**Kick-off: SCARA screw fastening robot**

Our dealers build assembly cells for makers of appliances and electronics. They ask for one robot that picks up blown screws and drives them into work on pallets. We expect to sell 120 a year. Dealers install and service it themselves with ordinary hand tools, and they want wearing parts that they can order from a catalogue.

**Work**
- M4 cheese head screws, ISO 7048, PH2, arriving through the feeder's 10 x 7.5 mm hose
- Tightening to 2 N m, with 100 N of thrust on the recess
- 20 screws a minute
- Reach of at least 550 mm, with holes anywhere from 20 to 300 mm above the cell's bed
- 2 kg of payload for tooling that dealers add at the bit
- Pallets place the work only within 2 mm, so the robot must find the holes itself

**Cell**
- Bolts to M8 threads in the bed. Foot and sockets stay within 320 x 280 mm.
- Nothing may rise more than 1,200 mm above the bed, where the guard's roof is.
- At most 50 kg, so that two people can place it
- Indoors, 5 to 40 °C, with some metal dust
- A separate cabinet supplies 220 V motor power, 48, 24 and 12 V, and air at 5 bar.

**Safety and service**
- ISO 10218-1. Nothing may drop when power fails.
- A worn bit must come out without dismantling the head.

**Cost**
- Factory cost of €8,000 without cabinet and feeder

We have machining, sheet metal work, painting, electrical assembly and a test bay in house. Within a day's drive are foundries, forges, moulders, extruders, spring makers, gear cutters, heat treaters, platers, printing bureaus and board assemblers.

## Design

Masses, inertias and the loads drawn from them are estimates until the first robot is weighed.

## What the work asks of the arm

With 2 kg at the bit, I estimate 22.8 kg on the lift. Stretched, the arm has a static moment of 6.9 kg m about the shoulder. At 3 m/s² on the lift, that is 6.9 × 12.8 = 88 N m of tilt. If the mains fail and the brake grabs, I allow 165 N m.

## Two vertical motions

**1. The column lifts the whole arm.** A quill at the arm's end would need 280 mm of stroke. Nozzle, suction tube and camera must also come down to the work, so one slender shaft would carry the entire head. A lift of 350 mm behind the shoulder avoids that.

**2. The bit has its own 80 mm slide.** The lift alone can't do this job, because the bit must pass through a nozzle that stays still. The slide also moves only about 2.8 kg for each screw.

## Reach without twist or backlash

**3. Links of 350 and 265 mm give 615 mm.** With the elbow square, 100 N of thrust twists the inner link with 100 × 0.265 = 26.5 N m. By twist alone, a solid 88 x 32 mm bar of 6061 then lets the bit rise about 0.13 mm, leaving out the stop groove. A 16 mm bar would give about seven times that.

**4. Strain wave gears turn both joints.** A planetary gear with 5 arcminutes of play would let the bit wander 0.00145 × 615 = 0.9 mm, too much for starting an M4 screw.
- Shoulder: full speed is 225°/s, reached in 0.35 s. With the arm stretched and loaded, I estimate 60 N m for that. The 400 W motor and 80:1 gear are limited to 74 N m. At one screw every 3 s the root mean square is 60 × √(0.7/3) = 29 N m, against 34 rated.
- Elbow: about 30 N m when both joints accelerate. The 200 W motor and 50:1 gear give 56 N m peak.

**5. Both joints use size 20 gears.** The elbow needs less, but the cost aim decides: housing, hub, cap and motor adapter become batches of 240 with one set of fixtures.

**6. A crossed roller bearing, 40 x 65 x 10 mm, carries each joint.** Its static limit is 273 N m, against 165 at the worst stop. A yoke under the shoulder adds a needle bearing 55 mm lower and carries the lug of the hard stop.

## A column that holds its arm without power

**7. Ball screw, 16 x 10 mm, driven 1:1 by a toothed belt.** The 1.27 N m motor gives 1.27 × 2π / 0.010 = 798 N, about 700 N after losses. The load on the ramp is 22.8 × 12.8 = 292 N. At 3,000 rpm it moves 500 mm/s. The motor hangs inside the column and has a spring-applied brake.

**8. Two size 15 rails with four blocks.** On the lift's ramp, the arm tilts the saddle with about 135 N m. Over 66 mm between blocks and shared by two, that is 1.0 kN each, against 11.4 kN.

**9. The spine is an extruded 6063 box with 6 mm walls, 12 behind the rails.** It holds the motor and its cables. Only rail seats, ends and holes need machining.

**10. The base is a sand casting in A356.** Milled from solid, it would start as a 26 kg block and end at about 4.6 kg. Six M8 bolts anchor it. The worst tilt, about 270 N m, is only 1.3 kN over the 208 mm between the rows, which three bolts would carry. But if a row's only bolt worked loose, the other two would hold the arm stretched sideways by a lever of just 14 mm.

## Catching, holding and driving one screw

**11. Slide.** A braked 100 W motor drives a 12 x 10 mm ball screw through a belt: 0.32 × 2π / 0.010 = 201 N, about 170 after losses. The slider's weight adds 27 N and the tube's spring takes up to 49, which leaves 148 N for the bit.

**12. Nozzle.** The bores widen from 7.5 mm in the hose to 7.8, 8 and 9.3, so the screw meets no step facing it. Two sprung jaws of hardened O1 stop its 7 mm head. The suction tube takes the head on a flat seat, then opens the jaws. At 0.6 bar over a 5.5 mm bore it holds 0.06 × 23.8 = 1.4 N. The valve is normally open, as a normally closed one would let the screw fall at a power cut.

**13. Floating tube.** It has 20 mm of travel on its own rail, so it stops with its screw on the work while the bit goes on.

**14. Bit.** Its 4 mm hexagon is no wider than its 4.5 mm shank. With the lift raised and the chuck's sleeve pulled down, it comes out downward through bush, tube and jaws.

**15. Screwdriver and camera are bought.** The screwdriver measures torque to 2 N m and turns at 2,000 rpm. The camera looks down beside the bit through a ring light. Dowels, rail pins, shoulders and spigots locate the joints between outer link, bit and nozzle.

## Ten lines to a moving arm

**16. A cable chain follows the lift; a conduit crosses the arm.** Ten lines run in the chain. Eight go on through a 28.5 mm conduit between swivel glands over both axes. The arch peaks 446 mm above the inner link, so the raised arm stays under the guard's roof.

**17. The loom docks under the gland plate.** Lifting that plate unplugs it, and the arm cover then comes off. Sockets at the base differ in size, so a dealer can't swap leads.

## Making, at 120 a year

- Sand cast, then milled and painted: base. Its 12 mm deck is thicker than the 9 mm walls that feed it, so the mould needs chills.
- Extruded 6063: spine, corner trims, front cover
- Milled 6061: links, saddle, shelf, yoke, gussets and most of the head
- Turned: joint housings (7075), hubs (C45), caps and adapters (6061)
- Laser cut, and bent where needed: panel, trough, shell, brackets, plates, washers
- Moulded ABS V0: dome, shoulder cover, arm cover. Walls are 2.5 to 2.6 mm. The tools must be spread over several years.
- Hardened and ground: jaws and suction tube
- Bought: motors, gears, bearings, rails, ball screws, belts, chain, connectors, screwdriver, optics, air parts

## Assembly

1. Build the connector panel and fit it to the base. Bolt on the spine with its dowels.
2. Fit rails, foot block, ball screw, top plate and motor. The belt drops over the screw's flangeless pulley.
3. Add saddle, trims, front cover and trough.
4. Build each joint on the bench: upside down as far as its cap, then upright for gear and motor.
5. Mount shelf, inner link, yoke and outer link.
6. Bolt on the back plate before its rail, which covers part of one screw. Build the head; the bit goes in from below, after the nozzle.
7. Draw the leads through with bare contacts, clip these into their housings, and fit the covers.
8. Set the zeros, calibrate camera to bit, and check torque.

## Check against the brief

- Reach 550 mm: met, 615.
- Holes 20 to 300 mm above the bed: met. With the slide down, the bit's tip reaches from 14 mm below the bed's level to 336 above it.
- Height 1,200 mm: met, 1,048 with the arm raised.
- Foot 320 x 280 mm: met, 275 x 237 over the sockets, without cable plugs.
- Mass 50 kg: met by estimate, 42.
- Thrust 100 N: met by calculation, 148.
- Torque 2 N m: met at the screwdriver's peak rating for a single screw. Its continuous rating is 0.45, so at one screw every 3 s full torque may last 3 × (0.45/2)² = 0.15 s. Whether tightening keeps within that isn't shown; it must be worked out from the torque curve.
- Payload 2 kg: met by calculation. Tooling bolts to four M5 threads, 10 mm deep, under the nozzle bracket, 25 and 45 mm behind the bit. At the worst stop, 165 / 6.9 = 24 m/s², it pulls on them with 2 × 24 = 48 N, against 8.2 kN proof load for one M5 screw of class 8.8. Lift, shoulder and elbow can carry it too: 292 N of 700, 60 N m of 74 and 30 of 56.
- 20 screws a minute: to be tested. A 60° swing, both strokes and 14 turns take about 1.6 s of the 3.
- Finding holes within 2 mm: to be tested.
- Nothing drops: missed. A screw hanging on suction stays up for as long as the air lasts, and can fall after that: the tube needs a catch that holds the head without air, still to be designed. Lift and slide have brakes, whose hold is to be tested, but both hold through a belt, so the belts are service items. A torn belt would still drop the arm on a hand at the bit: each ball screw needs a spring-applied brake of its own, let in by a power cut or a torn belt. It replaces the motor's, as the lift's two grabbing at once would pass the 165 N m allowed at the shoulder. Its torque, its place on the screw and the way to sense a torn belt have to be worked out.
- ISO 10218-1: not met while a torn belt can drop the arm. Once the new brakes are in, the risk assessment and the stop circuit's performance level must be completed, then tested.
- Bit change: met. The bit comes free with its tip 112 mm above the bed, so the arm must first swing clear of taller work.
- Anchors and supplies: met, with six anchor bolts; the encoders also need 5 V from their drives.
- Catalogue wearing parts: met for the bought ones. Jaws, springs, suction tube and bit bush are our own, so a parts catalogue of ours must list them with order numbers before release.
- Screw feed, hand tools, temperature and dust: to be tested.
- €8,000: not costed; quotes and our own hours must be added up before release. Shared joint pieces, the cast base, the extruded spine and catalogue drives serve it.

Trade-offs I accept:
- The nozzle suits this one screw. An 8 mm pan head needs another hose, inlet, body, tube and jaws.
- In the lift's lowest 60 mm, with the shoulder to the right, the elbow may fold only to 127° instead of 135, or the ring light meets the base. The controller must enforce this.
- The base's chills are unproven. That stays open: the first casting must be sectioned at the deck's rear corners.

Open points, not yet in the model that follows:
- Holding up its release: a brake on each ball screw, and the suction tube's catch

design.py (build123d, millimetres) builds the pieces and their assembly, and ends with product, the parts list, where each made piece names the folder of its shop programs. Its other words: bodies: what moves as one, the first standing still; joins: how the copies of a body hold; joints: a tree, each at 0 in the pose drawn; stops: copies that meet at the end of a range; loops: pins that close a linkage; couples: gears, screws, belts and cables; followers: pushed along until they touch; springs: their two ends; cables: drawn only; order: each copy with the way it comes from, and how far; show: about six seconds of the product at work; stands: false if it is held, hung or bolted down; mounted: what a wall, door or bench holds; part_of: the larger machine; yearly: how many are made in a year; spec: the ratings, loads, sizes and flows of such a product; drives: what moves each axis; tools: tool points with their payload; unit: two parts of one bought reducer or screw. Part 1 of 6:

FILE: design.py
"""Column-type SCARA screw fastening robot: lift, shoulder, elbow, tool slide and spindle."""
from functools import cache
from math import asin, cos, degrees, hypot, pi, radians, sin, sqrt, tan

from build123d import *

# ---------------------------------------------------------------- axes
BED_Z = 9  # the cell's bed, on which the feet stand, over the anchor bolt's tip
BASE_H = 154  # bed to the column's foot
ARM_Z = 432  # bed to the inner link's top face, as drawn: the datum of carriage, links and head
SHOULDER_X = 210  # column centre to the shoulder axis
INNER_L = 350  # shoulder to elbow
HEAD_X = 176  # elbow to the back plate's front face: the datum of the head
BIT_X = 89  # back plate to the bit
SHOULDER_ANGLE, ELBOW_ANGLE = 75, -114
SHOULDER_SWING, ELBOW_SWING = 90, 135  # to each side
LIFT_DOWN, LIFT_UP = 180, 170
SLIDE_STROKE, FLOAT_STROKE, JAW_SWING = 80, 20, 8
SHOULDER_RATIO, ELBOW_RATIO, LEAD = 80, 50, 10

# ---------------------------------------------------------------- screws and fits
# Cap screws are of class 12.9. They, the set screws and the guide rod go in with threadlocker.
PITCH = {2: 0.4, 3: 0.5, 4: 0.7, 5: 0.8, 6: 1, 8: 1.25}
CORE = {2: 1.6, 3: 2.5, 4: 3.3, 5: 4.2, 6: 5, 8: 6.8}
CLEAR = {2: 2.4, 3: 3.4, 4: 4.5, 5: 5.5, 6: 6.6, 8: 9}
SINK = {3: 6.5, 4: 8, 5: 9.5, 6: 11, 8: 15}
CAP_HEAD = {2: (3.8, 1.5), 3: (5.5, 2.5), 4: (7, 3), 5: (8.5, 4), 6: (10, 5), 8: (13, 6)}  # across, key
BUTTON_HEAD = {3: (5.7, 1.65, 2), 4: (7.6, 2.2, 2.5)}  # across, high, key
SHEET = 1.52  # 16 gauge: panel, shell, trough and chain bracket
FIT = 0.02  # off a pilot's diameter
PRESS = 0.03  # off the reamed hole of a pressed pin
DOWEL_D, DOWEL_L, DOWEL_SEAT, DOWEL_SLIP = 4, 12, 7, 0.01  # locating dowels: pressed so deep into one piece, and a sliding fit in the other
RAIL_PIN_D, RAIL_PIN_L, RAIL_PIN_SEAT = 3, 8, 5  # two of them are the edge that a miniature rail is pushed against
NIP = 0.2  # by so much a stack stands over its seat, so that the screws clamp it
SHUT_OFF = 3  # the lean of the faces on which the parts of a mould shut

# ---------------------------------------------------------------- base
FLANGE_L, FLANGE_W, FLANGE_H, FLANGE_R = 268, 236, 26, 22
BASE_WALL, BASE_DECK, BASE_DOWEL_DEPTH, SPOT_FACE, DRAFT = 9, 12, 9, 2, 2
ANCHORS = [(x, s * 104) for x in (120, -47, -120) for s in (-1, 1)]
SCOOP_R = 12  # hollows over the anchor bolts
FOOT_RELIEF, FOOT_GAP_X, FOOT_GAP_Y = 5, (-25, 80), 77
# Half outlines, from the back to the front.
BASE_PLAN = [(-131, 0), (-131, 34), (-131, 68), (-129, 98), (-113, 113), (-84, 115), (-52, 115), (-20, 115), (14, 115), (48, 115), (82, 115), (113, 113), (129, 98), (131, 68), (131, 34), (131, 0)]
COLUMN_PLAN = [(-114, 0), (-114, 24), (-114, 47), (-109, 66), (-95, 75.5), (-72, 82), (-48, 87.5), (-22, 91), (4, 92), (30, 92), (53, 92), (72, 89), (87, 75), (98, 53), (101, 27), (101, 0)]
DUCT_X, DUCT_L, DUCT_W, DUCT_R = 96, 42, 78, 13  # the swell in front, under the cable chain
CHAIN_SLOT, SLOT_LINER_T = (107, 10, 62, 4.5), 1.2  # x, length, width, corners; and the rubber that lines it
DECK_HOLE = (-22, 56)  # x, diameter
PANEL_W, PANEL_H, PANEL_Z = 96, 84, 84  # connector panel in the back
PANEL_WINDOW, PANEL_SEAT = (76, 64), 2
PANEL_HOLES = [(u * 43, v * 36) for u in (-1, 1) for v in (-1, 1)]
# Every socket has a shell of its own size, so that no lead fits another's. Place, thread, pitch, flange, height, nut's hexagon and thickness.
SOCKETS = {"Motor socket": ((-18, 12), 28, 1.5, 34, 18, 32, 3), "Encoder socket": ((20, 12), 20, 1.5, 25, 16, 24, 3), "Screwdriver socket": ((-11.5, -19), 16, 0.75, 20, 14, 19, 2.5),
           "Camera socket": ((10, -19), 12, 1, 15, 12, 14, 2), "Signal socket": ((-30.5, -19), 8, 0.5, 11, 10, 10, 2)}
AIR_INLET = (28.5, -19)
# The earth bar reaches in from the panel between its two rows of sockets. Places on it: across, and in from the panel
EARTH_BAR_Y, EARTH_BAR_T, EARTH_BAR_L, EARTH_BAR_SIDE, EARTH_FOOT_X, EARTH_FOOT_L = -2, 8, 70, 36, -4, 14  # its top face, and the foot that passes the sockets' nuts
EARTH_BAR_BOLTS = [(x, EARTH_BAR_Y - EARTH_BAR_T / 2) for x in (1, 31)]
SCREEN_CLAMPS, SCREEN_CLAMP_AT, SCREEN_CLAMP_PITCH, SCREEN_CLAMP_W = {6.5: -23, 5.5: 4}, 62, 17, 10  # each grips two motor cables of one diameter
SCREEN_LANES = [x + s * SCREEN_CLAMP_PITCH / 2 for x in SCREEN_CLAMPS.values() for s in (-1, 1)]  # shoulder, lift, elbow, slide
EARTH_LUGS = [*((x, 24) for x in SCREEN_LANES), (27, 56)]  # one for each motor's earth core, and one for the lead from the socket
TAG_T, TAG_BARREL, TAG_REACH, TAG_WASHER_T = 0.8, 3.6, 12, 0.5  # a lug's strip, its barrel, the barrel's mouth, and the lock washer

# ---------------------------------------------------------------- column, from the base's top
SPINE_L, SPINE_BACK, SPINE_SIDE, SPINE_FRONT, SPINE_RECESS = 602, -72.5, 66, 47, 28
SPINE_HALF = [(SPINE_BACK, 54), (-60.5, SPINE_SIDE), (SPINE_FRONT, SPINE_SIDE), (SPINE_FRONT, 34), (SPINE_RECESS, 34)]
SPINE_VOID = [(-66.5, 44), (-50, 44), (-50, 60), (4, 60), (4, 48), (20, 48), (20, 60), (33, 60), (33, 40), (22, 40)]
SPINE_BOLTS = [(x, s * y) for x, y in ((-58, 52), (12, 56)) for s in (-1, 1)]
SPINE_DOWELS, SPINE_DOWEL_D = [(40, -40), (40, 40)], 6
SPINE_DOWEL_SLOT = (8, SPINE_DOWEL_D + 0.03)  # for the second dowel, in base and top plate: length, width
RAIL_X, RAIL_Y, RAIL_Z, RAIL_L = 45, 52, 346, 500  # seat, middle, length
# Profile rails: width, height, hole pitch, screw, counterbore, its depth, block top, block underside, block width, length, holes along, across, thread depth.
RAIL_15 = (15, 15, 60, 4, 7.5, 5.3, 28, 4.3, 34, 61.4, 26, 26, 5)
MINI_15 = (15, 10, 40, 3, 6, 4.5, 16, 4, 32, 42, 20, 25, 4)
SCREW_X, SCREW_FOOT = 60, 72  # the lift's ball screw, and its lower shoulder
# Ball screws: diameter, nut body, nut length, flange, flats, bolt circle, bolt, bolt angles.
BALL_16 = (16, 28, 57, 48, 40, 38, 5, (45, 90, 135, 225, 270, 315))
BALL_12 = (12, 24, 40, 40, 30, 32, 4, (60, 120, 240, 300))
NUT_FLANGE = 10
FOOT_Z, FOOT_H, FOOT_WING = 3, 70, 60
COVER_SEAT, COVER_FRONT = 94, 100
FOOT_HALF = [(40, 30), (47.5, 30), (47.5, 45), (RAIL_X, 45), (RAIL_X, 62), (FOOT_WING, 62), (FOOT_WING, 30), (COVER_SEAT, 30)]
FOOT_BOLTS = [(s * 54, z) for s in (-1, 1) for z in (16, 38, 60)]
BUFFER_D, BUFFER_H, BUFFER_Y, TOP_BUFFER_X = 16, 20, 19, 84
SENSOR_Y, SENSOR_ZS, SENSOR_PITCH = 21, (97, 500), 14
SENSOR_LEAD = 24  # its cable's hole, above its middle
TOP_T = 20  # top plate and belt drive
TOP_HALF = [*SPINE_HALF[:2], (72, SPINE_SIDE), (COVER_SEAT, 30)]
LIFT_CENTRES = 75
LIFT_MOTOR_X = SCREW_X - LIFT_CENTRES
TOP_WINDOW = (-21, 82, 66)  # x, length, width
LIFT_PLATE, LIFT_PLATE_BOLTS = (70, 100, 8), [(u * 23, v * 42) for u in (-1, 1) for v in (-1, 1)]
RETAINER_T, LIFT_RETAINER_R, LOCK_THREAD = 4, 19, 9
SHELL_H, SHELL_FRONT, SHELL_SIDE, SHELL_BACK = 661, 55, 92, -114
SHELL_KNEE, SHELL_TURN, SHELL_R, SHELL_CORNER_R = -44, 18, 310, 25
SEAM = [(130, SHELL_H), (24, SHELL_H), (-88, 411), (-130, 411)]  # between shell and dome, seen from the side
SEAM_RADII, SEAM_GAP = (45, 25), 0.4
SHELL_BOLTS = [(s * 30, z) for s in (-1, 1) for z in (46, 366)]
DOME_PILLARS = {490: 35, 564: 30}  # height and length
DOME_BOLTS = [(s * 30, z) for z in DOME_PILLARS for s in (-1, 1)]
DOME_WALL, DOME_CROWN_X = 2.6, 10
# Height, back, front, half width.
DOME_ROWS = [(400, -114, 104, 93.8), (466, -112, 103, 93.6), (526, -109, 102.5, 93.3), (576, -105, 102, 92.9), (616, -100, 101.5, 92.5), (641, -94, 101.2, 92.2), (659, -87, 101, 92), (671, -78, 98, 89),
             (683, -66, 90, 81), (694, -51, 78, 69), (703, -35, 63, 54), (710, -17, 43, 34), (713, -2, 24, 15)]
TRIM_L, TRIM_T, TRIM_FRONT, TRIM_R, TRIM_BOLT_X, TRIM_PITCH = SHELL_H - 0.5, 3, 71, 13, 37, 240
COVER_BOLTS = [(s * 9, z) for s in (-1, 1) for z in (20, SPINE_L + TOP_T / 2)]
TROUGH_L, TROUGH_W, TROUGH_H = 650, 70, 11
CHAIN_W, CHAIN_H, CHAIN_PITCH, CHAIN_X, CHAIN_START = 64, 20, 28, 114, 84
CHAIN_UP, CHAIN_DOWN, CHAIN_BEND, CHAIN_CHEEK = 20, 5, 45, 5  # links in the two runs, and the angle at each pin of the loop
CHAIN_SWING = (-2.5, 50)  # what one pin allows: its play backward, and its stop forward
CHAIN_LINKS = CHAIN_UP + CHAIN_DOWN + 180 // CHAIN_BEND - 1
CHAIN_FOOT_BOLTS = [(-16, 50), (16, 50)]
CHAIN_SPAN = CHAIN_PITCH * (1 + 2 * cos(radians(CHAIN_BEND)))
# The lines in the chain: diameter, lane across it, and layer
LINES = {"shoulder power": (6.5, 23, 2.5), "shoulder encoder": (5, -24, 2.5), "elbow power": (5.5, 18, -2.5), "elbow encoder": (5, -19, -2.5), "slide power": (5.5, 13, 2.5), "slide encoder": (5, -14, 2.5),
         "camera": (5, 7.5, -2.5), "screwdriver": (6.3, 1.5, 2.5), "signals": (4.5, -4, -2.5), "air": (4, -9, 2.5)}
CHAIN_CLAMP_L, CHAIN_CLAMP_ZS = 10, (-24, 11)  # from the chain's first pin and from its last

# ---------------------------------------------------------------- carriage, from the inner link's top
SADDLE_X, SADDLE_FACE, SADDLE_BRIDGE, SADDLE_GROOVE, CHEEK_X = RAIL_X + RAIL_15[6], 85, 92, 81, 99
SADDLE_Z, SADDLE_H, SADDLE_SIDE = 4, 130, 87
BLOCK_ZS = (36, 102)
SADDLE_LIP, SADDLE_LIP_Y, SADDLE_PLAY = 3, 74, 0.5  # the left lip is pushed against its two blocks, the right one stands clear
SADDLE_SIDE_HOLE = (82, 104)
NUT_HOUSING_Z, NUT_HOUSING_H, NUT_HOUSING_W, NUT_HOUSING_BACK = -5, 60, 54, 40
NUT_HOUSING_BOLTS = [(s * 21, z) for s in (-1, 1) for z in (12, 30)]
SADDLE_HALF = [(SADDLE_GROOVE, NUT_HOUSING_W / 2 + 0.1), (SADDLE_X, NUT_HOUSING_W / 2 + 0.1), (SADDLE_X, SADDLE_SIDE), (CHEEK_X, SADDLE_SIDE), (CHEEK_X, 74), (SADDLE_FACE, 74), (SADDLE_FACE, 33), (SADDLE_BRIDGE, 33)]
SHELF_SIDE, SHELF_NOSE_R, SHELF_FLANK_R, SHELF_LIP, SHELF_STEP, SHELF_ROUND = 90, 43.5, 120, 12, 3, 2
CHAIN_NOTCH_X, CHAIN_NOTCH_W, COVER_NOTCH_X, COVER_NOTCH_W = 128, 76, 103, 120
GUSSET_Y, GUSSET_T, GUSSET_BOLT_ZS, GUSSET_FOOT_XS, GUSSET_SEAT = 79, 14, (66, 116), (113, 136), 110
GUSSET_SIDE = [(CHEEK_X, 34), (145, 34), (145, 46), (114, 134), (CHEEK_X, 134)]
GUSSET_DOWEL_X, GUSSET_DOWEL_Z = sum(GUSSET_FOOT_XS) / 2, sum(GUSSET_BOLT_ZS) / 2
YOKE_Z, YOKE_T, YOKE_R, YOKE_ROUND, YOKE_SINK = -44, 11, 36, 4, 3
YOKE_HALF = [(104, 71), (150, 42)]
YOKE_BOLTS = [(x, s * y) for x, y in ((113, 51), (139, 26)) for s in (-1, 1)]
# The yoke's needle bearing BK1210, 6.4 kN static: the pivot pin slides into it, and it takes the hard stop's 1.9 kN
NEEDLE_BEARING_CLOSED_BORE = 12  # shaft diameter, inside the needles
NEEDLE_BEARING_CLOSED_OD = 16  # outside diameter, once pressed in
NEEDLE_BEARING_CLOSED_L = 10  # width
NEEDLE_BEARING_CLOSED_NEEDLE = 1.5  # needle diameter
NEEDLE_BEARING_CLOSED_N = 22  # needles
NEEDLE_BEARING_CLOSED_WALL = 0.5  # cup wall
PIVOT_D, NEEDLE_CUP_SINK = NEEDLE_BEARING_CLOSED_BORE, 0.2
# The shoulder's hard stop: a lug on the yoke runs in a groove under the inner link, and meets a urethane buffer at each end, so many degrees past the working range
STOP_R, STOP_LUG_W, STOP_LUG_H, STOP_LUG_ARC, STOP_BUFFER_H, OVERRUN = 31, 14, 12, 10, 12, 2
STOP_GROOVE_W, STOP_GROOVE_H = BUFFER_D + 1, STOP_BUFFER_H + 1
STOP_GROOVE_ARC = round(SHOULDER_SWING + OVERRUN + STOP_LUG_ARC + 2 * degrees(asin((STOP_LUG_W + BUFFER_D) / 4 / STOP_R)))
NAMEPLATE, NAMEPLATE_HOLES = (36, 17, 0.76), [(u * 15, v * 5) for u in (-1, 1) for v in (-1, 1)]
HOOD_WALL, HOOD_TOP, HOOD_BOLT_X, HOOD_BOLT_ZS = 2.5, 191, 107, (20, 128)
HOOD_THREAD, HOOD_NOSE_CORE = 6.3, 6.9  # depth of its screws' threads in the shelf; the core hole in the nose is short, as the bearing's seat lies behind it
HOOD_DRAFT, HOOD_LEVEL = 1, 85  # moulding draft, and the height that it turns about
HOOD_BACK = CHEEK_X + 0.3  # its open back, which leans forward from here by the draft
# The shoulder cover: height, and its half outline there from the back to the nose.
HOOD_NOSE = [(239.5, 31.5), (250, 17), (253.5, 0)]
HOOD_ROWS = [
    (6, [(60, 0), (60, 50), (74, 86), (104, 90), (138, 90), (170, 84), (198, 70), (222, 49), (240, 32), *HOOD_NOSE[1:]]),
    (40, [(60, 0), (60, 50), (74, 86), (104, 90), (138, 90), (170, 84), (198, 70), (222, 49), (240, 32), *HOOD_NOSE[1:]]),
    (73, [(60, 0), (60, 50), (74, 86), (104, 90), (138, 90), (169, 83), (193, 67), (217, 46), *HOOD_NOSE]),
    (100, [(60, 0), (60, 50), (74, 86), (104, 90), (135, 90), (162, 82.5), (183, 60), (212, 44), *HOOD_NOSE]),
    (122, [(60, 0), (60, 50), (74, 86), (102, 90), (128, 89), (150, 80), (170, 54), (208, 44), *HOOD_NOSE]),
    (137, [(60, 0), (60, 50), (74, 86), (99, 90), (120, 87), (138, 72), (162, 50), (206, 44), *HOOD_NOSE]),
    (149, [(64, 0), (64, 48), (76, 80), (96, 85), (113, 77), (128, 60), (158, 47), (206, 44), *HOOD_NOSE]),
    (158, [(90, 0), (90, 28), (95, 47), (106, 54), (120, 52), (137, 48), (165, 45), (207, 43.5), *HOOD_NOSE]),
    (172, [(116, 0), (116, 21), (121, 36), (131, 43), (144, 45), (159, 44.5), (181, 44), (210, 43), *HOOD_NOSE]),
    (182, [(142, 0), (142, 19), (146, 32), (154, 39), (165, 42), (178, 42.5), (194, 43), (214, 42), (239, 31), (249, 17), (252.5, 0)]),
    (189, [(172, 0), (172, 14), (175, 24), (181, 31), (188, 34), (197, 36), (206, 37), (218, 36), (236, 26), (245, 14), (248, 0)]),
    (HOOD_TOP, [(188, 0), (188, 9), (190, 16), (193, 21), (198, 25), (204, 27), (210, 28), (218, 27), (229, 20), (236, 11), (238, 0)])]
MAST_X, MAST_FRONT, MAST_TOP, MAST_EAR_Z = 159, 193, 247, 178  # the chain bracket
MAST_W, MAST_FLANGE, MAST_FOOT, MAST_TOE_Y, MAST_RELIEF = CHAIN_W + 2 * SHEET, 184, 140, 48, 3  # under the cover it is a channel on three feet
MAST_BOLTS = [(x, s * y) for x, y in ((147, 12), (177, 42)) for s in (-1, 1)]
CHAIN_END_BOLTS = [(x, 197) for x in (177, 186)]

# ---------------------------------------------------------------- shoulder and elbow joints, from the inner link's top
JOINT_D, JOINT_PCD, JOINT_BOLTS = 79, 72, 8
ROLLER_ID, ROLLER_OD, ROLLER_B, ROLLER_Z = 40, 65, 10, 12  # crossed roller bearing
LINK_Z, DECK_Z = 10, 34  # underside and top of the outer link, and of the shelf round the bearing
CAP_Z, SEAL_ID, SEAL_OD, SEAL_B = 5, 45, 55, 4
SEAL_LEAD_IN = (2.5, 3.5)  # off the ring's diameter, and its length: 20 degrees, for the lip to ride up
CAP_PLAY = 0.08
HUB_PILOT, HUB_TOP, HUB_PCD, HUB_BOLTS = 4, 25, 30, 6
HUB_BOSS_H = 1  # the cup's seat stands over the hub's flange, so that the diaphragm has room to flex
SHIM = 0.2  # one at each ring of the bearing, picked to the measured pieces so that the ring is nipped by 0.05
SPLINE_D, SPLINE_W, SPLINE_PCD, SPLINE_BOLTS, SPLINE_PD = 70, 7.5, 62, 12, 50.8  # size 20 cup set
CUP_L, CUP_BOSS, CUP_BORE, CUP_BOSS_H, CUP_PCD, CUP_BOLTS, CUP_WASHER_T = 21.3, 32, 16, 4.3, 24, 8, 1.9
CUP_WASHER = (12, 34)
CUP_ROOM = (54, 4.5)  # in the motor adapter: diameter and depth of the free room that a size 20 cup set needs over the flexspline's rim
GENERATOR_H = 12.2
SPLINE_Z = HUB_TOP + CUP_L
HOUSING_BORE, RIM_H, O_RING_Z, O_RING_ROOT, O_RING_GROOVE = 56, 3, 27, 61.8, 2.65
# Servo motors: flange, its thickness, pilot, bolt circle, bolt, shaft.
SERVO_60 = (60, 7, 50, 70, 5, 14)
SERVO_40 = (40, 5, 30, 46, 4, 8)
PILOT_H, SHAFT_L, KEY_Z, SPACER_L, ADAPTER_SINK = 3, 30, 7, 7, 4  # the 60 mm servos' shaft, and its key from the end
GENERATOR_DROP = PILOT_H + 1 + SPACER_L + GENERATOR_H  # under the motor's flange
MOTOR_Z = SPLINE_Z + GENERATOR_DROP
SHOULDER_MOTOR_L, ELBOW_MOTOR_L, LIFT_MOTOR_L, SLIDE_MOTOR_L = 86, 72, 120, 105

# ---------------------------------------------------------------- links
INNER_W, INNER_T, INNER_SEAT = 88, 32, -15
PIVOT_L = 38  # pressed in until it is flush with the floor of the hub's seat
OUTER_W, BACK_T = 92, 12
OUTER_POCKET = (106, 80, 60, 16)  # x, length, width, depth
OUTER_CABLE_HOLES, OUTER_CABLE_HOLE_D = [(128, -18), (128, 18)], 16
ELBOW_STOP_R, ELBOW_STOP_ANGLE, ELBOW_STOP_D, ELBOW_STOP_L, ELBOW_SLEEVE_D = 52, 24, 8, 16, 22  # a screw's head on the inner link meets a urethane sleeve on one of two under the outer link
ARM_COVER_WALL, ARM_COVER_FRONT, ARM_COVER_LOW, ARM_COVER_HIGH, ARM_COVER_STEP = 2.5, 211, 239, 270, (79, 95)
REBATE, SKIRT_Z = (1.6, 2), DECK_Z - 1.7  # the step in the link's rim that steadies the cover's skirt
CUT_OUT_X, CUT_OUT_KNEE, CUT_OUT_TOP = 191, 51, 171  # the cover's open front, round the tool slide
CUT_OUT_LEAN = (CUT_OUT_TOP - CUT_OUT_KNEE) * tan(radians(SHUT_OFF))  # the mould parts along its upright edges
ARM_COVER_EDGE = [(-80, 0), (-80, SKIRT_Z), (179, SKIRT_Z), (CUT_OUT_X, CUT_OUT_KNEE), (CUT_OUT_X + CUT_OUT_LEAN, CUT_OUT_TOP), (260, CUT_OUT_TOP), (260, 0)]  # its lower edge, seen from the side
ARM_COVER_DRAFT, ARM_COVER_LEVEL = 0.6, 150  # moulding draft, and the height that it turns about
LINK_PILLARS, PILLARS, PILLAR_H = [(50, -33), (50, 33)], [(23, -35), (23, 35)], 90  # three high on the outer link, and one on the bridge
LOOM_PILLAR_H, SOCKET_PLATE_T = 60, 2.28  # the socket plate lies on the second pillar of the outer link's stacks
SOCKET_PLATE_Z, TOP_PILLAR_H = DECK_Z + PILLAR_H + LOOM_PILLAR_H, PILLAR_H - LOOM_PILLAR_H
SOCKET_PLATE_HALF = [(-34, 26), (33, 26), (43, 39), (57, 39)]
# The loom's connector mates blind: its plug hangs under the gland plate, and two tapered pins draw the floating socket into line
LOOM_X, LOOM, LOOM_FLOAT, LOOM_PLUG = 4, (44, 30, 12, 3), 1, (46, 42, 12.5)  # the socket's length, width, depth under its plate, and flange
LOOM_BOLTS, LOOM_GUIDES, LOOM_GUIDE_D = [(LOOM_X + s * 31, 0) for s in (-1, 1)], [(LOOM_X, s * 18) for s in (-1, 1)], 3
PLUG_PILLARS, PLUG_PILLAR_H = [(LOOM_X + u * 19, v * 17) for u in (-1, 1) for v in (-1, 1)], 35
PLUG_TOP = ARM_COVER_LOW - SHEET - PLUG_PILLAR_H - SOCKET_PLATE_Z - SOCKET_PLATE_T  # over the socket plate
DRIVER_GLAND_X = 38
HATCH_X, HATCH, GLAND_PLATE = 14, (72, 47, 4), (94, 54, 10)  # in the arm cover's low roof: length, width, corners
HATCH_BOLTS, INSERT_D, INSERT_L = [(HATCH_X + u * 41, v * 19) for u in (-1, 1) for v in (-1, 1)], 4, 4
CONDUIT_D, CONDUIT_BORE, CONDUIT_PITCH, GLAND_H, GLAND_THREAD = 28.5, 23, 4, 27, 28.3  # AD28.5 with PG21 glands
CONDUIT_PATH = [(0, HOOD_TOP + 8), (0, 232), (2, 270), (15, 324), (45, 374), (92, 410), (141, 427), (187, 432), (235, 427), (286, 407), (325, 369), (345, 323), (INNER_L, 280), (INNER_L, ARM_COVER_LOW + 8)]

# ---------------------------------------------------------------- head, from the back plate's front face and the inner link's top
BACK_W, BACK_BOTTOM, BACK_TOP = 86, -158, 154
BACK_BOLTS = [(y, 22) for y in (-34, -11, 11, 34)]
BACK_DOWELS = [(-22.5, 22), (22.5, 22)]
SLIDE_RAIL_Y, SLIDE_RAIL_Z, SLIDE_RAIL_L, SLIDE_BLOCK_ZS = 20, 8, 280, (69, 113)
SLIDE_RAIL_PINS = [(SLIDE_RAIL_Y - (MINI_15[0] + RAIL_PIN_D) / 2, SLIDE_RAIL_Z + s * 100) for s in (-1, 1)]
SLIDE_SCREW = (16, -17)
END_BLOCK_Z, END_BLOCK = -148, (30, 38, 20)  # deep, wide, high
END_BLOCK_PITCH = 28
BRIDGE_T, BRIDGE_BACK, BRIDGE_FRONT, BRIDGE_BOLT_YS = 16, -80, 31, (-17, 12, 33)  # bridge and belt drive
SLIDE_CENTRES = 60
SLIDE_MOTOR_X = SLIDE_SCREW[0] - SLIDE_CENTRES
BRIDGE_WINDOW = (46, 44)
SLIDE_PLATE, SLIDE_PLATE_BOLTS = (74, 46, 6), [(u * 29, v * 14) for u in (-1, 1) for v in (-1, 1)]
SLIDE_RETAINER_R, SLIDE_BUFFER = 14, (22, 22)
VALVE_AT, VALVE_PITCH = (-48, 24), 18
BOARD_AT, BOARD, BOARD_HOLES, BOARD_STANDOFF = (23, 96), (36, 84, 1.6), [(u * 13.5, v * 37.5) for u in (-1, 1) for v in (-1, 1)], 8
EJECTOR_Z, EJECTOR_T, EJECTOR_PITCH = -92, 16, 36
SLIDER_Z, SLIDER_TOP, SLIDER_FRONT, SLIDER_SIDE = 40, 134, 48, 38
SLIDER_STEP = SLIDE_RAIL_Y - MINI_15[8] / 2  # lies against the two blocks
SLIDER_PLAN = [(2, -SLIDER_SIDE), (SLIDER_FRONT, -SLIDER_SIDE), (SLIDER_FRONT, SLIDER_SIDE), (MINI_15[6], SLIDER_SIDE), (MINI_15[6], SLIDER_STEP), (2, SLIDER_STEP)]
ROD_AT, ROD_D, ROD_THREAD, LUG_T, LUG_W = (36, -45), 5, 12, 10, 14
ROD_SEAT = ROD_THREAD + 2  # tapped in the spring arm: the rod is run in tight to the end of its own thread
SLIDE_STOP = (-34, SLIDER_Z - SLIDE_STROKE - 5)
PLATE_T = 8
PLATE_FRONT = SLIDER_FRONT + PLATE_T
PLATE_OUTLINE = [(-36, SLIDER_TOP), (-36, 38), (-18, 38), (-18, -76), (20, -76), (20, -5), (36, -5), (36, SLIDER_TOP)]
PLATE_BOLTS, PLATE_WASHER = [(s * 28, z) for s in (-1, 1) for z in (49, 113)], (12, 6.4, 1.6)
PLATE_DOWELS = [(-28, 65), (28, 65)]
FLOAT_RAIL_Z, FLOAT_RAIL_L, FLOAT_Z = -10, 132, -41
FLOAT_RAIL_PINS = [(-(MINI_15[0] + RAIL_PIN_D) / 2, FLOAT_RAIL_Z + s * 50) for s in (-1, 1)]
FLOAT_STOP = (13.5, FLOAT_Z + MINI_15[9] / 2 + FLOAT_STROKE + 5)
MOUNT_Z, MOUNT_T, MOUNT_L, MOUNT_W, MOUNT_BOLT_YS = 76, 12, 60, 72, (-14, 14)
MOUNT_DOWEL_YS = (-27, 27)
MOUNT_SINK = 5.5  # the mount's M5 heads lie below the face that is bolted to the slider
DRIVER_L, DRIVER_W, DRIVER_BASE, DRIVER_RED, DRIVER_H, DRIVER_NOSE = 48, 66, 15, 110, 135, 22
DRIVER_BOLTS = [(u * 15, v * 26) for u in (-1, 1) for v in (-1, 1)]
# The nozzle is tooled for one screw: the M4 cheese head with a PH2 recess, ISO 7048, whose head is 7 across and 2.6 high.
BIT_D, BIT_L, BIT_TOP = 4.5, 250, 64
BIT_HEXAGON = 4  # no wider than the shank, so a worn bit is pulled out downward through bush, tube and jaws
BIT_GROOVE, BIT_GROOVE_ROOT, CHUCK_BALL_D = 10, 2.9, 2.5  # from the bit's end; the chuck's sleeve keeps two balls in it until it is pulled down
VACUUM_BACK, VACUUM_FRONT, VACUUM_W, VACUUM_H = PLATE_FRONT + MINI_15[6], 106, 36, 38
VACUUM_LIP, VACUUM_PORT_TILT = 3, 30  # the lip lies against the float block's side
VACUUM_KNEE, VACUUM_SLOPE, VACUUM_PORT_UP = -37, 22, 7.5  # above the knee its front leans back; the port lies so far up that slope
VACUUM_FRONT_SCREWS = [(-11, -41), (11, -41)]
TUBE_SOCKET, TUBE_BORE, TUBE_L, TUBE_SEAT = 9, 5.5, 150, 14
TUBE_D, TUBE_NOSE = TUBE_SOCKET - FIT, (8, 2)  # hardened and ground; its nose tapers to this diameter over this length
TUBE_MOUTH = (7.2, 1.2)  # the screw's head seals on its flat floor before the nose opens the jaws
BUSH_D, BUSH_L, TUBE_SCREW_Z = 7, 6, -53
ARM_H, ARM_BOLTS, ARM_PAD = 20, [(80, -36), (80, -46)], 7
SPRING_ARM_PLAN = [(86, -18), (66, -18), (42, -38.5), (29.5, -38.5), (29.5, -51.5), (44, -51.5), (74, -25), (86, -25)]
SPRING_D, SPRING_WIRE, SPRING_COILS, SPRING_FREE = 9, 1.3, 62, 190  # 31 to 49 N over the float; the tube opens the jaws with 15 to 25 N
BRACKET_T, BRACKET_NOSE_R, BRACKET_CHAMFER, BRACKET_BOLT_YS, BRACKET_DOWEL_YS = 16, 14, 6, (-17, 0, 17), (-29, 29)
BRACKET_NOSE = [(BIT_X - 8, -BRACKET_NOSE_R), (BIT_X + BRACKET_NOSE_R - BRACKET_CHAMFER, -BRACKET_NOSE_R), (BIT_X + BRACKET_NOSE_R, BRACKET_CHAMFER - BRACKET_NOSE_R)]
BRACKET_PLAN = [(-BACK_T, -35), (36, -35), *BRACKET_NOSE, *((x, -y) for x, y in BRACKET_NOSE[::-1]), (10, 35), (-BACK_T, 35)]
TOOLING_HOLES = [(BIT_X - behind, s * 12) for behind in (25, 45) for s in (-1, 1)]  # M5 threads for the tooling that dealers add
# The nozzle, from the bracket's underside on the bit's axis.
STEM_D, STEM_L, NOZZLE_BORE, NOZZLE_X, NOZZLE_Y, NOZZLE_TONGUE, NOZZLE_LUG, NOZZLE_END = 13, 20, 9.3, 11, 17, 6.5, -28, -47
INLET_Z, INLET_ANGLE, INLET_FACE, INLET_SOCKET, INLET_SEAT, INLET_FOOT, INLET_D, INLET_L = -42, 30, 27, 9.6, 6, 12.5, 17.5, 16
INLET_SCOOP = INLET_D + 0.5  # the body's hollow round the inlet
HOSE_D, HOSE_DEPTH, CARTRIDGE_D, CARTRIDGE_L = 10, 15, 15, 11  # the feeder's 10 x 7.5 hose is pushed into a plain socket, and a push-in cartridge's collet holds it from outside
CARTRIDGE_BITE = 0.09  # its two barbs are so much wider than its seat
INLET_BORE, CHANNEL_D = 7.8, 8  # from the hose on, each bore is wider than the one before
JAW_W, JAW_TIP_W, JAW_TIP, JAW_PIN, JAW_SPRING_Z, JAW_SPRING_SEAT, JAW_CUP_Z = 14, 8, -66, (12, -20), -9, 14.5, -51
JAW_SIDE = [(9, -3), (16, -3), (16, -28), (4, JAW_TIP), (0, JAW_TIP), (0, -48), (7.4, -48), (NOZZLE_TONGUE, -38), (7.2, -22)]  # shut, it rests on the tongue, which centres it
JAW_CUP, JAW_SEAT, JAW_THROAT, JAW_ROOT_R = 9.8, 7.6, 4.6, 1.5  # the square funnel, across its flats
JAW_SEAT_Z = JAW_CUP_Z - 3  # a lead-in of 20 degrees ends here, on a seat of 45
JAW_FUNNEL = [(JAW_CUP, JAW_CUP_Z + 6), (JAW_CUP, JAW_CUP_Z), (JAW_SEAT, JAW_SEAT_Z), (JAW_THROAT, JAW_SEAT_Z - (JAW_SEAT - JAW_THROAT) / 2), (JAW_THROAT, JAW_TIP - 1)]
JAW_SPRING, JAW_SPRING_POCKET = (7, 0.9, 4, 11.5), 7.5  # outside, wire, coils, free length: 19 N with the beak shut
# The camera, from the ring light's top on the lens axis.
CAMERA_AT = (52, -82, -138)
RING_D, RING_BORE, RING_H, DIFFUSER_H, LENS_D = 80, 40, 14, 8, 31
LENS_LOCK_ZS = (23, 37)  # the thumb screws of focus and iris
CAMERA_W, CAMERA_Z, CAMERA_H, CAMERA_BOLT_ZS = 29, 52, 52, (64, 88)
CAMERA_PLATE_W, CAMERA_PLATE_T, CAMERA_PLATE_TOP = 52, 8, 166
CAMERA_PLATE_X = -CAMERA_W / 2 - CAMERA_PLATE_T
CAMERA_PLATE_BOLTS, CAMERA_SLOTS = [(19, 136), (19, 156)], [(-10, 146, 24), (-10, 114, 14)]
LIGHT_ARM_H, LIGHT_ARM_T, LIGHT_ARM_FOOT, LIGHT_BOLT_ZS, LIGHT_BOLTS = 104, 2.28, 40, (74, 97), [(-8, 35), (8, 35)]
POST_Z, POST_H, POST_SEAT, POST_BOLT_ZS = -16, 44, -53, (-8, 6)
POST_PLAN = [(-BACK_T, -43), (14, -43), (21, -56), (29.5, -56), (29.5, -70), (4, -70), (4, POST_SEAT), (-BACK_T, POST_SEAT)]

# ---------------------------------------------------------------- datums
PX, MX, PY, MY, PZ, MZ = (1, 0, 0), (-1, 0, 0), (0, 1, 0), (0, -1, 0), (0, 0, 1), (0, 0, -1)
UP, DOWN, FLIP = (Align.CENTER, Align.CENTER, Align.MIN), (Align.CENTER, Align.CENTER, Align.MAX), Rot(180, 0, 0)
BED = Pos(0, 0, BED_Z)
COLUMN = BED * Pos(0, 0, BASE_H)
TOP = COLUMN * Pos(0, 0, SPINE_L)
CARRIAGE = BED * Pos(0, 0, ARM_Z)
SHOULDER = CARRIAGE * Pos(SHOULDER_X, 0, 0)
INNER = SHOULDER * Rot(0, 0, SHOULDER_ANGLE)
ELBOW = INNER * Pos(INNER_L, 0, 0)
OUTER = ELBOW * Rot(0, 0, ELBOW_ANGLE)
HEAD = OUTER * Pos(HEAD_X, 0, 0)
BRIDGE = HEAD * Pos(0, 0, BACK_TOP)
DRIVER = HEAD * Pos(BIT_X, 0, MOUNT_Z + MOUNT_T)
NOZZLE = HEAD * Pos(BIT_X, 0, BACK_BOTTOM - BRACKET_T)
CAMERA = HEAD * Pos(*CAMERA_AT)
CASES, OUTPUTS = (SHOULDER, OUTER), (INNER, ELBOW)  # the two sides of each rotary joint
LIFT_MOTOR = TOP * Pos(LIFT_MOTOR_X, 0, TOP_T) * Rot(0, 180, 0)
SHOULDER_MOTOR = SHOULDER * Pos(0, 0, MOTOR_Z) * Rot(0, 0, 180)
ELBOW_MOTOR = OUTER * Pos(0, 0, MOTOR_Z)
SLIDE_MOTOR = BRIDGE * Pos(SLIDE_MOTOR_X, SLIDE_SCREW[1], BRIDGE_T) * Rot(0, 180, 0)
BACK_SLOPE = (COLUMN_PLAN[0][0] - BASE_PLAN[0][0]) / (BASE_H - FLANGE_H)
PANEL_ON_BASE = Plane((BASE_PLAN[0][0] + BACK_SLOPE * (PANEL_Z - FLANGE_H), 0, PANEL_Z), MY, (-1, 0, BACK_SLOPE)).offset(-PANEL_SEAT).location
PANEL = BED * PANEL_ON_BASE
YOKE_FLANK = Vector(YOKE_HALF[1][0] - YOKE_HALF[0][0], YOKE_HALF[0][1] - YOKE_HALF[1][1], 0)
PLATE_ON_YOKE = Plane(Vector(YOKE_HALF[0][0], -YOKE_HALF[0][1], -15) + YOKE_FLANK * 0.62, YOKE_FLANK, (YOKE_FLANK.Y, -YOKE_FLANK.X, 0)).location
INLET = Pos(0, 0, INLET_Z) * Rot(0, INLET_ANGLE, 0) * Pos(0, 0, INLET_FACE)
PORT_ON_BLOCK = Pos(VACUUM_FRONT, 0, VACUUM_KNEE) * Rot(0, -VACUUM_SLOPE, 0) * Plane((0, 0, VACUUM_PORT_UP), PY, PX).location
BOARD_PLACE = HEAD * Plane((-BACK_T - BOARD_STANDOFF, *BOARD_AT), MY, MX).location
ALONG_RAIL = Plane((0, 0, 0), PZ, PX).location  # a rail standing upright, its seat facing +x


# ================================================================ features
def facing(way, points):
    """Places at these points whose z looks that way: out of the face that is drilled, or along a screw toward its head."""
    return [Plane(p, z_dir=way).location for p in points]


def flat(z, points, way=PZ):
    return facing(way, [(x, y, z) for x, y in points])


def upright(x, points, way=PX):
    return facing(way, [(x, y, z) for y, z in points])


def sideways(y, points):
    return facing(PY if y > 0 else MY, [(x, y, z) for x, z in points])


def within(frames, places):
    return [frame * place for frame in (frames if isinstance(frames, (list, tuple)) else [frames]) for place in places]


def circle(pcd, count, start=0, centre=(0, 0)):
    return [(centre[0] + pcd / 2 * cos(radians(start + 360 * k / count)), centre[1] + pcd / 2 * sin(radians(start + 360 * k / count))) for k in range(count)]


def shifted(points, dx, dy):
    return [(x + dx, y + dy) for x, y in points]


def mirrored(half):
    return [*half, *((x, -y) for x, y in half[::-1])]


def block(x0, x1, y0, y1, z0, z1, mode=Mode.ADD):
    with Locations(((x0 + x1) / 2, (y0 + y1) / 2, (z0 + z1) / 2)):
        Box(abs(x1 - x0), abs(y1 - y0), abs(z1 - z0), mode=mode)


def boss(places, d, height):
    with Locations(*places):
        Cylinder(d / 2, height, align=UP)


def bored(places, d, depth, lead_in=0):
    with Locations(*places):
        Cylinder(d / 2, depth, align=DOWN, mode=Mode.SUBTRACT)
        if lead_in:
            Cone(d / 2, d / 2 + lead_in, lead_in, align=DOWN, mode=Mode.SUBTRACT)


def tapped(places, d, depth):
    """A blind thread; its core hole runs two pitches further."""
    bored(places, CORE[d], depth + 2 * PITCH[d])
    bored(places, d, depth)


def counterbored(seats, d, below, above):
    """A clearance hole under each screw's seat, and room for its head over it."""
    bored(seats, CLEAR[d], below)
    with Locations(*seats):
        Cylinder(SINK[d] / 2, above, align=UP, mode=Mode.SUBTRACT)


def dowel_seats(places, d=DOWEL_D, depth=DOWEL_SEAT):
    bored(places, d - PRESS, depth)


def dowel_holes(places, depth=DOWEL_L - DOWEL_SEAT + 1):
    bored(places, DOWEL_D + DOWEL_SLIP, depth)


def spine_dowel_holes(z, depth):
    """A round hole for the first dowel, and for the second a slot that points at it: the slot stops the turn, and takes up the scatter of their distance."""
    bored(flat(z, SPINE_DOWELS[:1]), SPINE_DOWEL_D, depth)
    with BuildSketch(Plane.XY.offset(z)) as slot:
        with Locations(SPINE_DOWELS[1]):
            SlotOverall(*SPINE_DOWEL_SLOT, rotation=90)
    extrude(slot.sketch, -depth, mode=Mode.SUBTRACT)


def arc_slot(z, x, half_angle, width):
    """A slot with round ends, behind the shoulder's axis at x, on the circle of its stop."""
    with BuildSketch(Plane.XY.offset(z)) as sketch:
        SlotArc(Edge.make_circle(STOP_R, Plane((x, 0, 0)), 180 - half_angle, 180 + half_angle), width)
    return sketch.sketch


def spot_faced(seats, d, below):
    """Room for a screw through a moulded wall, as a slide's pin leaves it."""
    with BuildPart() as pins:
        with Locations(*seats):
            Cylinder(CLEAR[d] / 2, below, align=DOWN)
            Cylinder(SINK[d] / 2, 40, align=UP)
    return pins.part


def outline(points, radius=0, plane=Plane.XY):
    """A sketch through these corners, rounded by one radius or by one for each."""
    radii = radius if isinstance(radius, (list, tuple)) else [radius] * len(points)
    with BuildSketch(plane) as sketch:
        Polygon(*points, align=None)
        for point, r in zip(points, radii):
            if r:
                fillet(sketch.vertices().sort_by_distance((*point, 0))[0], r)
    return sketch.sketch


def rounded(length, width, radius, place=Pos()):
    with BuildSketch(Plane(place)) as sketch:
        RectangleRounded(length, width, radius)
    return sketch.sketch


def turned(profile):
    """Revolves (diameter, z) corners about z."""
    revolve(outline([(d / 2, z) for d, z in profile], plane=Plane.XZ), Axis.Z)


def sleeve(outside, bore, length):
    with BuildPart() as ring:
        turned([(bore, 0), (outside, 0), (outside, length), (bore, length)])
    return ring.part


def even(rows, count):
    """Rows of numbers at even steps, on curves that pass through the given rows and never overshoot them."""
    steps = [hypot(b[0] - a[0], sum(abs(v - u) for u, v in zip(a[1:], b[1:])) / (len(a) / 2)) for a, b in zip(rows, rows[1:])]
    rates = [[(v - u) / h for u, v in zip(a, b)] for a, b, h in zip(rows, rows[1:], steps)]
    slopes = [rates[0], *([2 * p * q / (p + q) if p * q > 0 else 0 for p, q in zip(a, b)] for a, b in zip(rates, rates[1:])), rates[-1]]
    out = []
    for i in range(count):
        s, k = i * sum(steps) / (count - 1), 0
        while k < len(steps) - 1 and s > steps[k]:
            s, k = s - steps[k], k + 1
        t, h = s / steps[k], steps[k]
        out.append([(1 + 2 * t) * (1 - t) ** 2 * a + t * (1 - t) ** 2 * h * p + t * t * (3 - 2 * t) * b + t * t * (t - 1) * h * q for a, b, p, q in zip(rows[k], rows[k + 1], slopes[k], slopes[k + 1])])
    return out


def skin(rows, count, wall=0, drop=0, lean=0):
    """A smooth solid through level outlines (z, half outline). With wall and drop: the room inside, that much narrower and lower. With lean: narrower by that much a millimetre of height."""
    sections, knots = [], None
    for z, *numbers in even([(z, *(v for point in half for v in point)) for z, half in rows], count):
        half = [Vector(x, y, z - drop) for x, y in zip(numbers[::2], numbers[1::2])]
        loop = [*half, *(Vector(p.X, -p.Y, p.Z) for p in half[-2:0:-1])]
        ahead = [(b - a).normalized() for a, b in zip(loop, loop[1:] + loop[:1])]
        knots = knots or [sum((b - a).length for a, b in zip(loop[:k], (loop * 2)[1:])) for k in range(len(loop) + 1)]
        loop = [p + (ahead[k] + ahead[k - 1]).normalized().cross(Vector(PZ)) * (wall + lean * z) for k, p in enumerate(loop)]
        curve = Edge.make_spline(loop, periodic=True, parameters=knots)
        ways = [Vector(curve.geom_adaptor().DN(knot, 1)) for knot in knots]
        stretches = [Edge.make_spline((loop * 2)[k:k + 4], [ways[k], ways[k + 3]], parameters=knots[k:k + 4], scale=False) for k in range(0, len(loop), 3)] if count == 2 else [curve]
        sections.append(Wire(stretches))
    return Solid.make_loft(sections)


def rail_holes(rail, length):
    count = int((length - 12) // rail[2]) + 1
    return [(k - (count - 1) / 2) * rail[2] for k in range(count)]


def block_holes(rail, y, z):
    return [(y + u * rail[11] / 2, z + v * rail[10] / 2) for u in (-1, 1) for v in (-1, 1)]


def nut_holes(ball, centre=(0, 0)):
    return [(centre[0] + ball[5] / 2 * cos(radians(a)), centre[1] + ball[5] / 2 * sin(radians(a))) for a in ball[7]]


def motor_holes(servo):
    return circle(servo[3], 4, 45)


RAIL_BOLTS = [(s * RAIL_Y, RAIL_Z + z) for s in (-1, 1) for z in rail_holes(RAIL_15, RAIL_L)]
BLOCK_BOLTS = [p for s in (-1, 1) for z in BLOCK_ZS for p in block_holes(RAIL_15, s * RAIL_Y, z)]
TRIM_BOLTS = [(TRIM_BOLT_X, TRIM_L / 2 + k * TRIM_PITCH) for k in (-1, 0, 1)]
SENSOR_BOLTS = [(SENSOR_Y, z + s * SENSOR_PITCH / 2) for z in SENSOR_ZS for s in (-1, 1)]
HOOD_RIB = [(SHELF_SIDE - SHELF_STEP, HOOD_BOLT_ZS[0]), (GUSSET_Y + GUSSET_T / 2, HOOD_BOLT_ZS[1])]  # where it lies on shelf and gusset
HOOD_SEATS = [*(seat for s in (-1, 1) for y, z in HOOD_RIB for seat in sideways(s * (y + SHELF_STEP), [(HOOD_BOLT_X, z)])), *upright(SHOULDER_X + SHELF_NOSE_R, [(0, 17)])]
DOME_SEATS = facing(MX, [(SPINE_BACK - DOME_PILLARS[z] - DOME_WALL, y, z) for y, z in DOME_BOLTS])
ROOF_SEATS = flat(SOCKET_PLATE_Z + SOCKET_PLATE_T + TOP_PILLAR_H, LINK_PILLARS) + flat(BACK_TOP + BRIDGE_T + PILLAR_H, shifted(PILLARS, HEAD_X, 0))  # the pillars' tops

GUSSET_BOLTS = [(s * GUSSET_Y, z) for s in (-1, 1) for z in GUSSET_BOLT_ZS]
GUSSET_FEET = [(x, s * GUSSET_Y) for s in (-1, 1) for x in GUSSET_FOOT_XS]
SADDLE_DOWELS, SHELF_DOWELS = [(s * GUSSET_Y, GUSSET_DOWEL_Z) for s in (-1, 1)], [(GUSSET_DOWEL_X, s * GUSSET_Y) for s in (-1, 1)]
STOP_BUFFERS = [(-STOP_R * cos(radians(STOP_GROOVE_ARC)), s * STOP_R * sin(radians(STOP_GROOVE_ARC))) for s in (-1, 1)]
JOINT_HOLES, HUB_HOLES, HUB_DOWELS = circle(JOINT_PCD, JOINT_BOLTS, 22.5), circle(HUB_PCD, HUB_BOLTS, 30), circle(HUB_PCD, 2)
SPLINE_HOLES, CUP_HOLES = circle(SPLINE_PCD, SPLINE_BOLTS), circle(CUP_PCD, CUP_BOLTS)
ELBOW_STOPS = [(ELBOW_STOP_R * cos(radians(ELBOW_STOP_ANGLE)), s * ELBOW_STOP_R * sin(radians(ELBOW_STOP_ANGLE))) for s in (-1, 1)]
SLIDE_RAIL_BOLTS = [(SLIDE_RAIL_Y, SLIDE_RAIL_Z + z) for z in rail_holes(MINI_15, SLIDE_RAIL_L)]
SLIDE_BLOCK_BOLTS = [p for z in SLIDE_BLOCK_ZS for p in block_holes(MINI_15, SLIDE_RAIL_Y, z)]
FLOAT_RAIL_BOLTS = [(0, FLOAT_RAIL_Z + z) for z in rail_holes(MINI_15, FLOAT_RAIL_L)]
END_BLOCK_BOLTS = [(SLIDE_SCREW[1] + s * END_BLOCK_PITCH / 2, END_BLOCK_Z + END_BLOCK[2] / 2) for s in (-1, 1)]
BRIDGE_BOLTS = [(-BACK_T / 2, y) for y in BRIDGE_BOLT_YS]
BRACKET_BOLTS, BRACKET_DOWELS = ([(-BACK_T / 2, y) for y in ys] for ys in (BRACKET_BOLT_YS, BRACKET_DOWEL_YS))
MOUNT_BOLTS, MOUNT_DOWELS = ([(y, MOUNT_Z + MOUNT_T / 2) for y in ys] for ys in (MOUNT_BOLT_YS, MOUNT_DOWEL_YS))
EJECTOR_BOLTS = [(-BACK_T / 2, EJECTOR_Z + s * EJECTOR_PITCH / 2) for s in (-1, 1)]
POST_BOLTS = [(-BACK_T / 2, z) for z in POST_BOLT_ZS]
VALVE_BOLTS = [(VALVE_AT[0] + s * VALVE_PITCH / 2, VALVE_AT[1]) for s in (-1, 1)]
LIGHT_ARM_BOLTS = [(CAMERA_PLATE_X + CAMERA_PLATE_T / 2, z) for z in LIGHT_BOLT_ZS]
LIFT_RETAINER_HOLES, SLIDE_RETAINER_HOLES = circle(2 * LIFT_RETAINER_R, 4, 45), circle(2 * SLIDE_RETAINER_R, 4, 45)
# Ball bearings: bore, outside, width, inner ring's outside.
B7001, B6000, B698 = (12, 28, 8, 17.1), (10, 26, 8, 15.1), (8, 19, 6, 11.5)


# ================================================================ base and column
def base_flare(z0, z1, widest, wall=0):
    """Runs straight from the base's outline at the height widest to the column's at the top, cut off at z0 and z1."""
    def plan(z):
        t = (z - widest) / (BASE_H - widest)
        return [(a + (c - a) * t, b + (d - b) * t) for (a, b), (c, d) in zip(BASE_PLAN, COLUMN_PLAN)]

    return skin([(z0, plan(z0)), (z1, plan(z1))], 2, wall)


def scoops(radius, bottom):
    with Locations(*flat(bottom, ANCHORS)):
        Cone(radius, radius + BASE_H * tan(radians(DRAFT)), BASE_H, align=UP, mode=Mode.SUBTRACT)


@cache
def base_room(stock):
    with BuildPart() as room:
        add(base_flare(-stock, BASE_H - BASE_DECK, 12, BASE_WALL))
        fillet(room.faces().sort_by(Axis.Z)[-1].edges(), 4)
        extrude(rounded(DUCT_L - 6, DUCT_W - 8, DUCT_R - 6, Pos(DUCT_X, 0, 40)), BASE_H - BASE_DECK - 40, taper=DRAFT / 2)
        with Locations(*flat(-5, ANCHORS)):
            Cone(SCOOP_R + BASE_WALL - 3, SCOOP_R + BASE_WALL + 2.5, BASE_H, align=UP, mode=Mode.SUBTRACT)
    return room.part


@cache
def base_body(stock=0):
    """The outside as it leaves the sand, with that much stock under the feet and on the deck."""
    with BuildPart() as body:
        extrude(rounded(FLANGE_L, FLANGE_W, FLANGE_R, Pos(0, 0, FLANGE_H)), -FLANGE_H - stock, taper=-DRAFT / 2)
        fillet(body.faces().sort_by(Axis.Z)[-1].edges(), 1.5)
        add(base_flare(FLANGE_H - 1, BASE_H + stock, FLANGE_H))
        extrude(rounded(DUCT_L + 4, DUCT_W + 4, DUCT_R + 2, Pos(DUCT_X, 0, 40)), BASE_H + stock - 40, taper=DRAFT / 2)
        scoops(SCOOP_R, FLANGE_H)
    return body.part


def make_base():
    with BuildPart() as base:
        add(base_body())
        add(base_room(1), mode=Mode.SUBTRACT)
        block(*FOOT_GAP_X, -FLANGE_W, FLANGE_W, 0, FOOT_RELIEF, Mode.SUBTRACT)
        block(-FLANGE_L, FLANGE_L, -FOOT_GAP_Y, FOOT_GAP_Y, 0, FOOT_RELIEF, Mode.SUBTRACT)
        bored(flat(FLANGE_H, ANCHORS), CLEAR[8], FLANGE_H)
        bored(flat(BASE_H, SPINE_BOLTS), CLEAR[8], BASE_DECK)
        bored(flat(BASE_H - BASE_DECK, SPINE_BOLTS, MZ), SINK[8], SPOT_FACE)
        spine_dowel_holes(BASE_H, BASE_DOWEL_DEPTH)
        bored(flat(BASE_H, [(DECK_HOLE[0], 0)]), DECK_HOLE[1], BASE_DECK, 1)
        extrude(rounded(*CHAIN_SLOT[1:], Pos(CHAIN_SLOT[0], 0, BASE_H)), -BASE_DECK - 1, mode=Mode.SUBTRACT)
        extrude(rounded(PANEL_W + 2, PANEL_H + 2, 6, PANEL_ON_BASE), 2 * PANEL_SEAT, mode=Mode.SUBTRACT)
        extrude(rounded(*PANEL_WINDOW, 6, PANEL_ON_BASE), -BASE_WALL - 1, mode=Mode.SUBTRACT)
        bored(within(PANEL_ON_BASE, flat(0, PANEL_HOLES)), 4, BASE_WALL + 1)
    return base.part


def make_connector_panel():
    with BuildPart() as panel:
        extrude(rounded(PANEL_W, PANEL_H, 5), SHEET)
        bored(flat(SHEET, PANEL_HOLES + EARTH_BAR_BOLTS), CLEAR[4], SHEET)
        for place, thread, *_ in (*SOCKETS.values(), (AIR_INLET, 12)):
            bored(flat(SHEET, [place]), thread + 0.3, SHEET)
    return panel.part


def on_earth_bar(points, up=0):
    """Places on its top face, whose y looks toward the panel."""
    return [Plane((x, EARTH_BAR_Y + up, -inward), MX, PY).location for x, inward in points]


SCREEN_CLAMP_BOLTS = [(x, SCREEN_CLAMP_AT) for x in SCREEN_CLAMPS.values()]
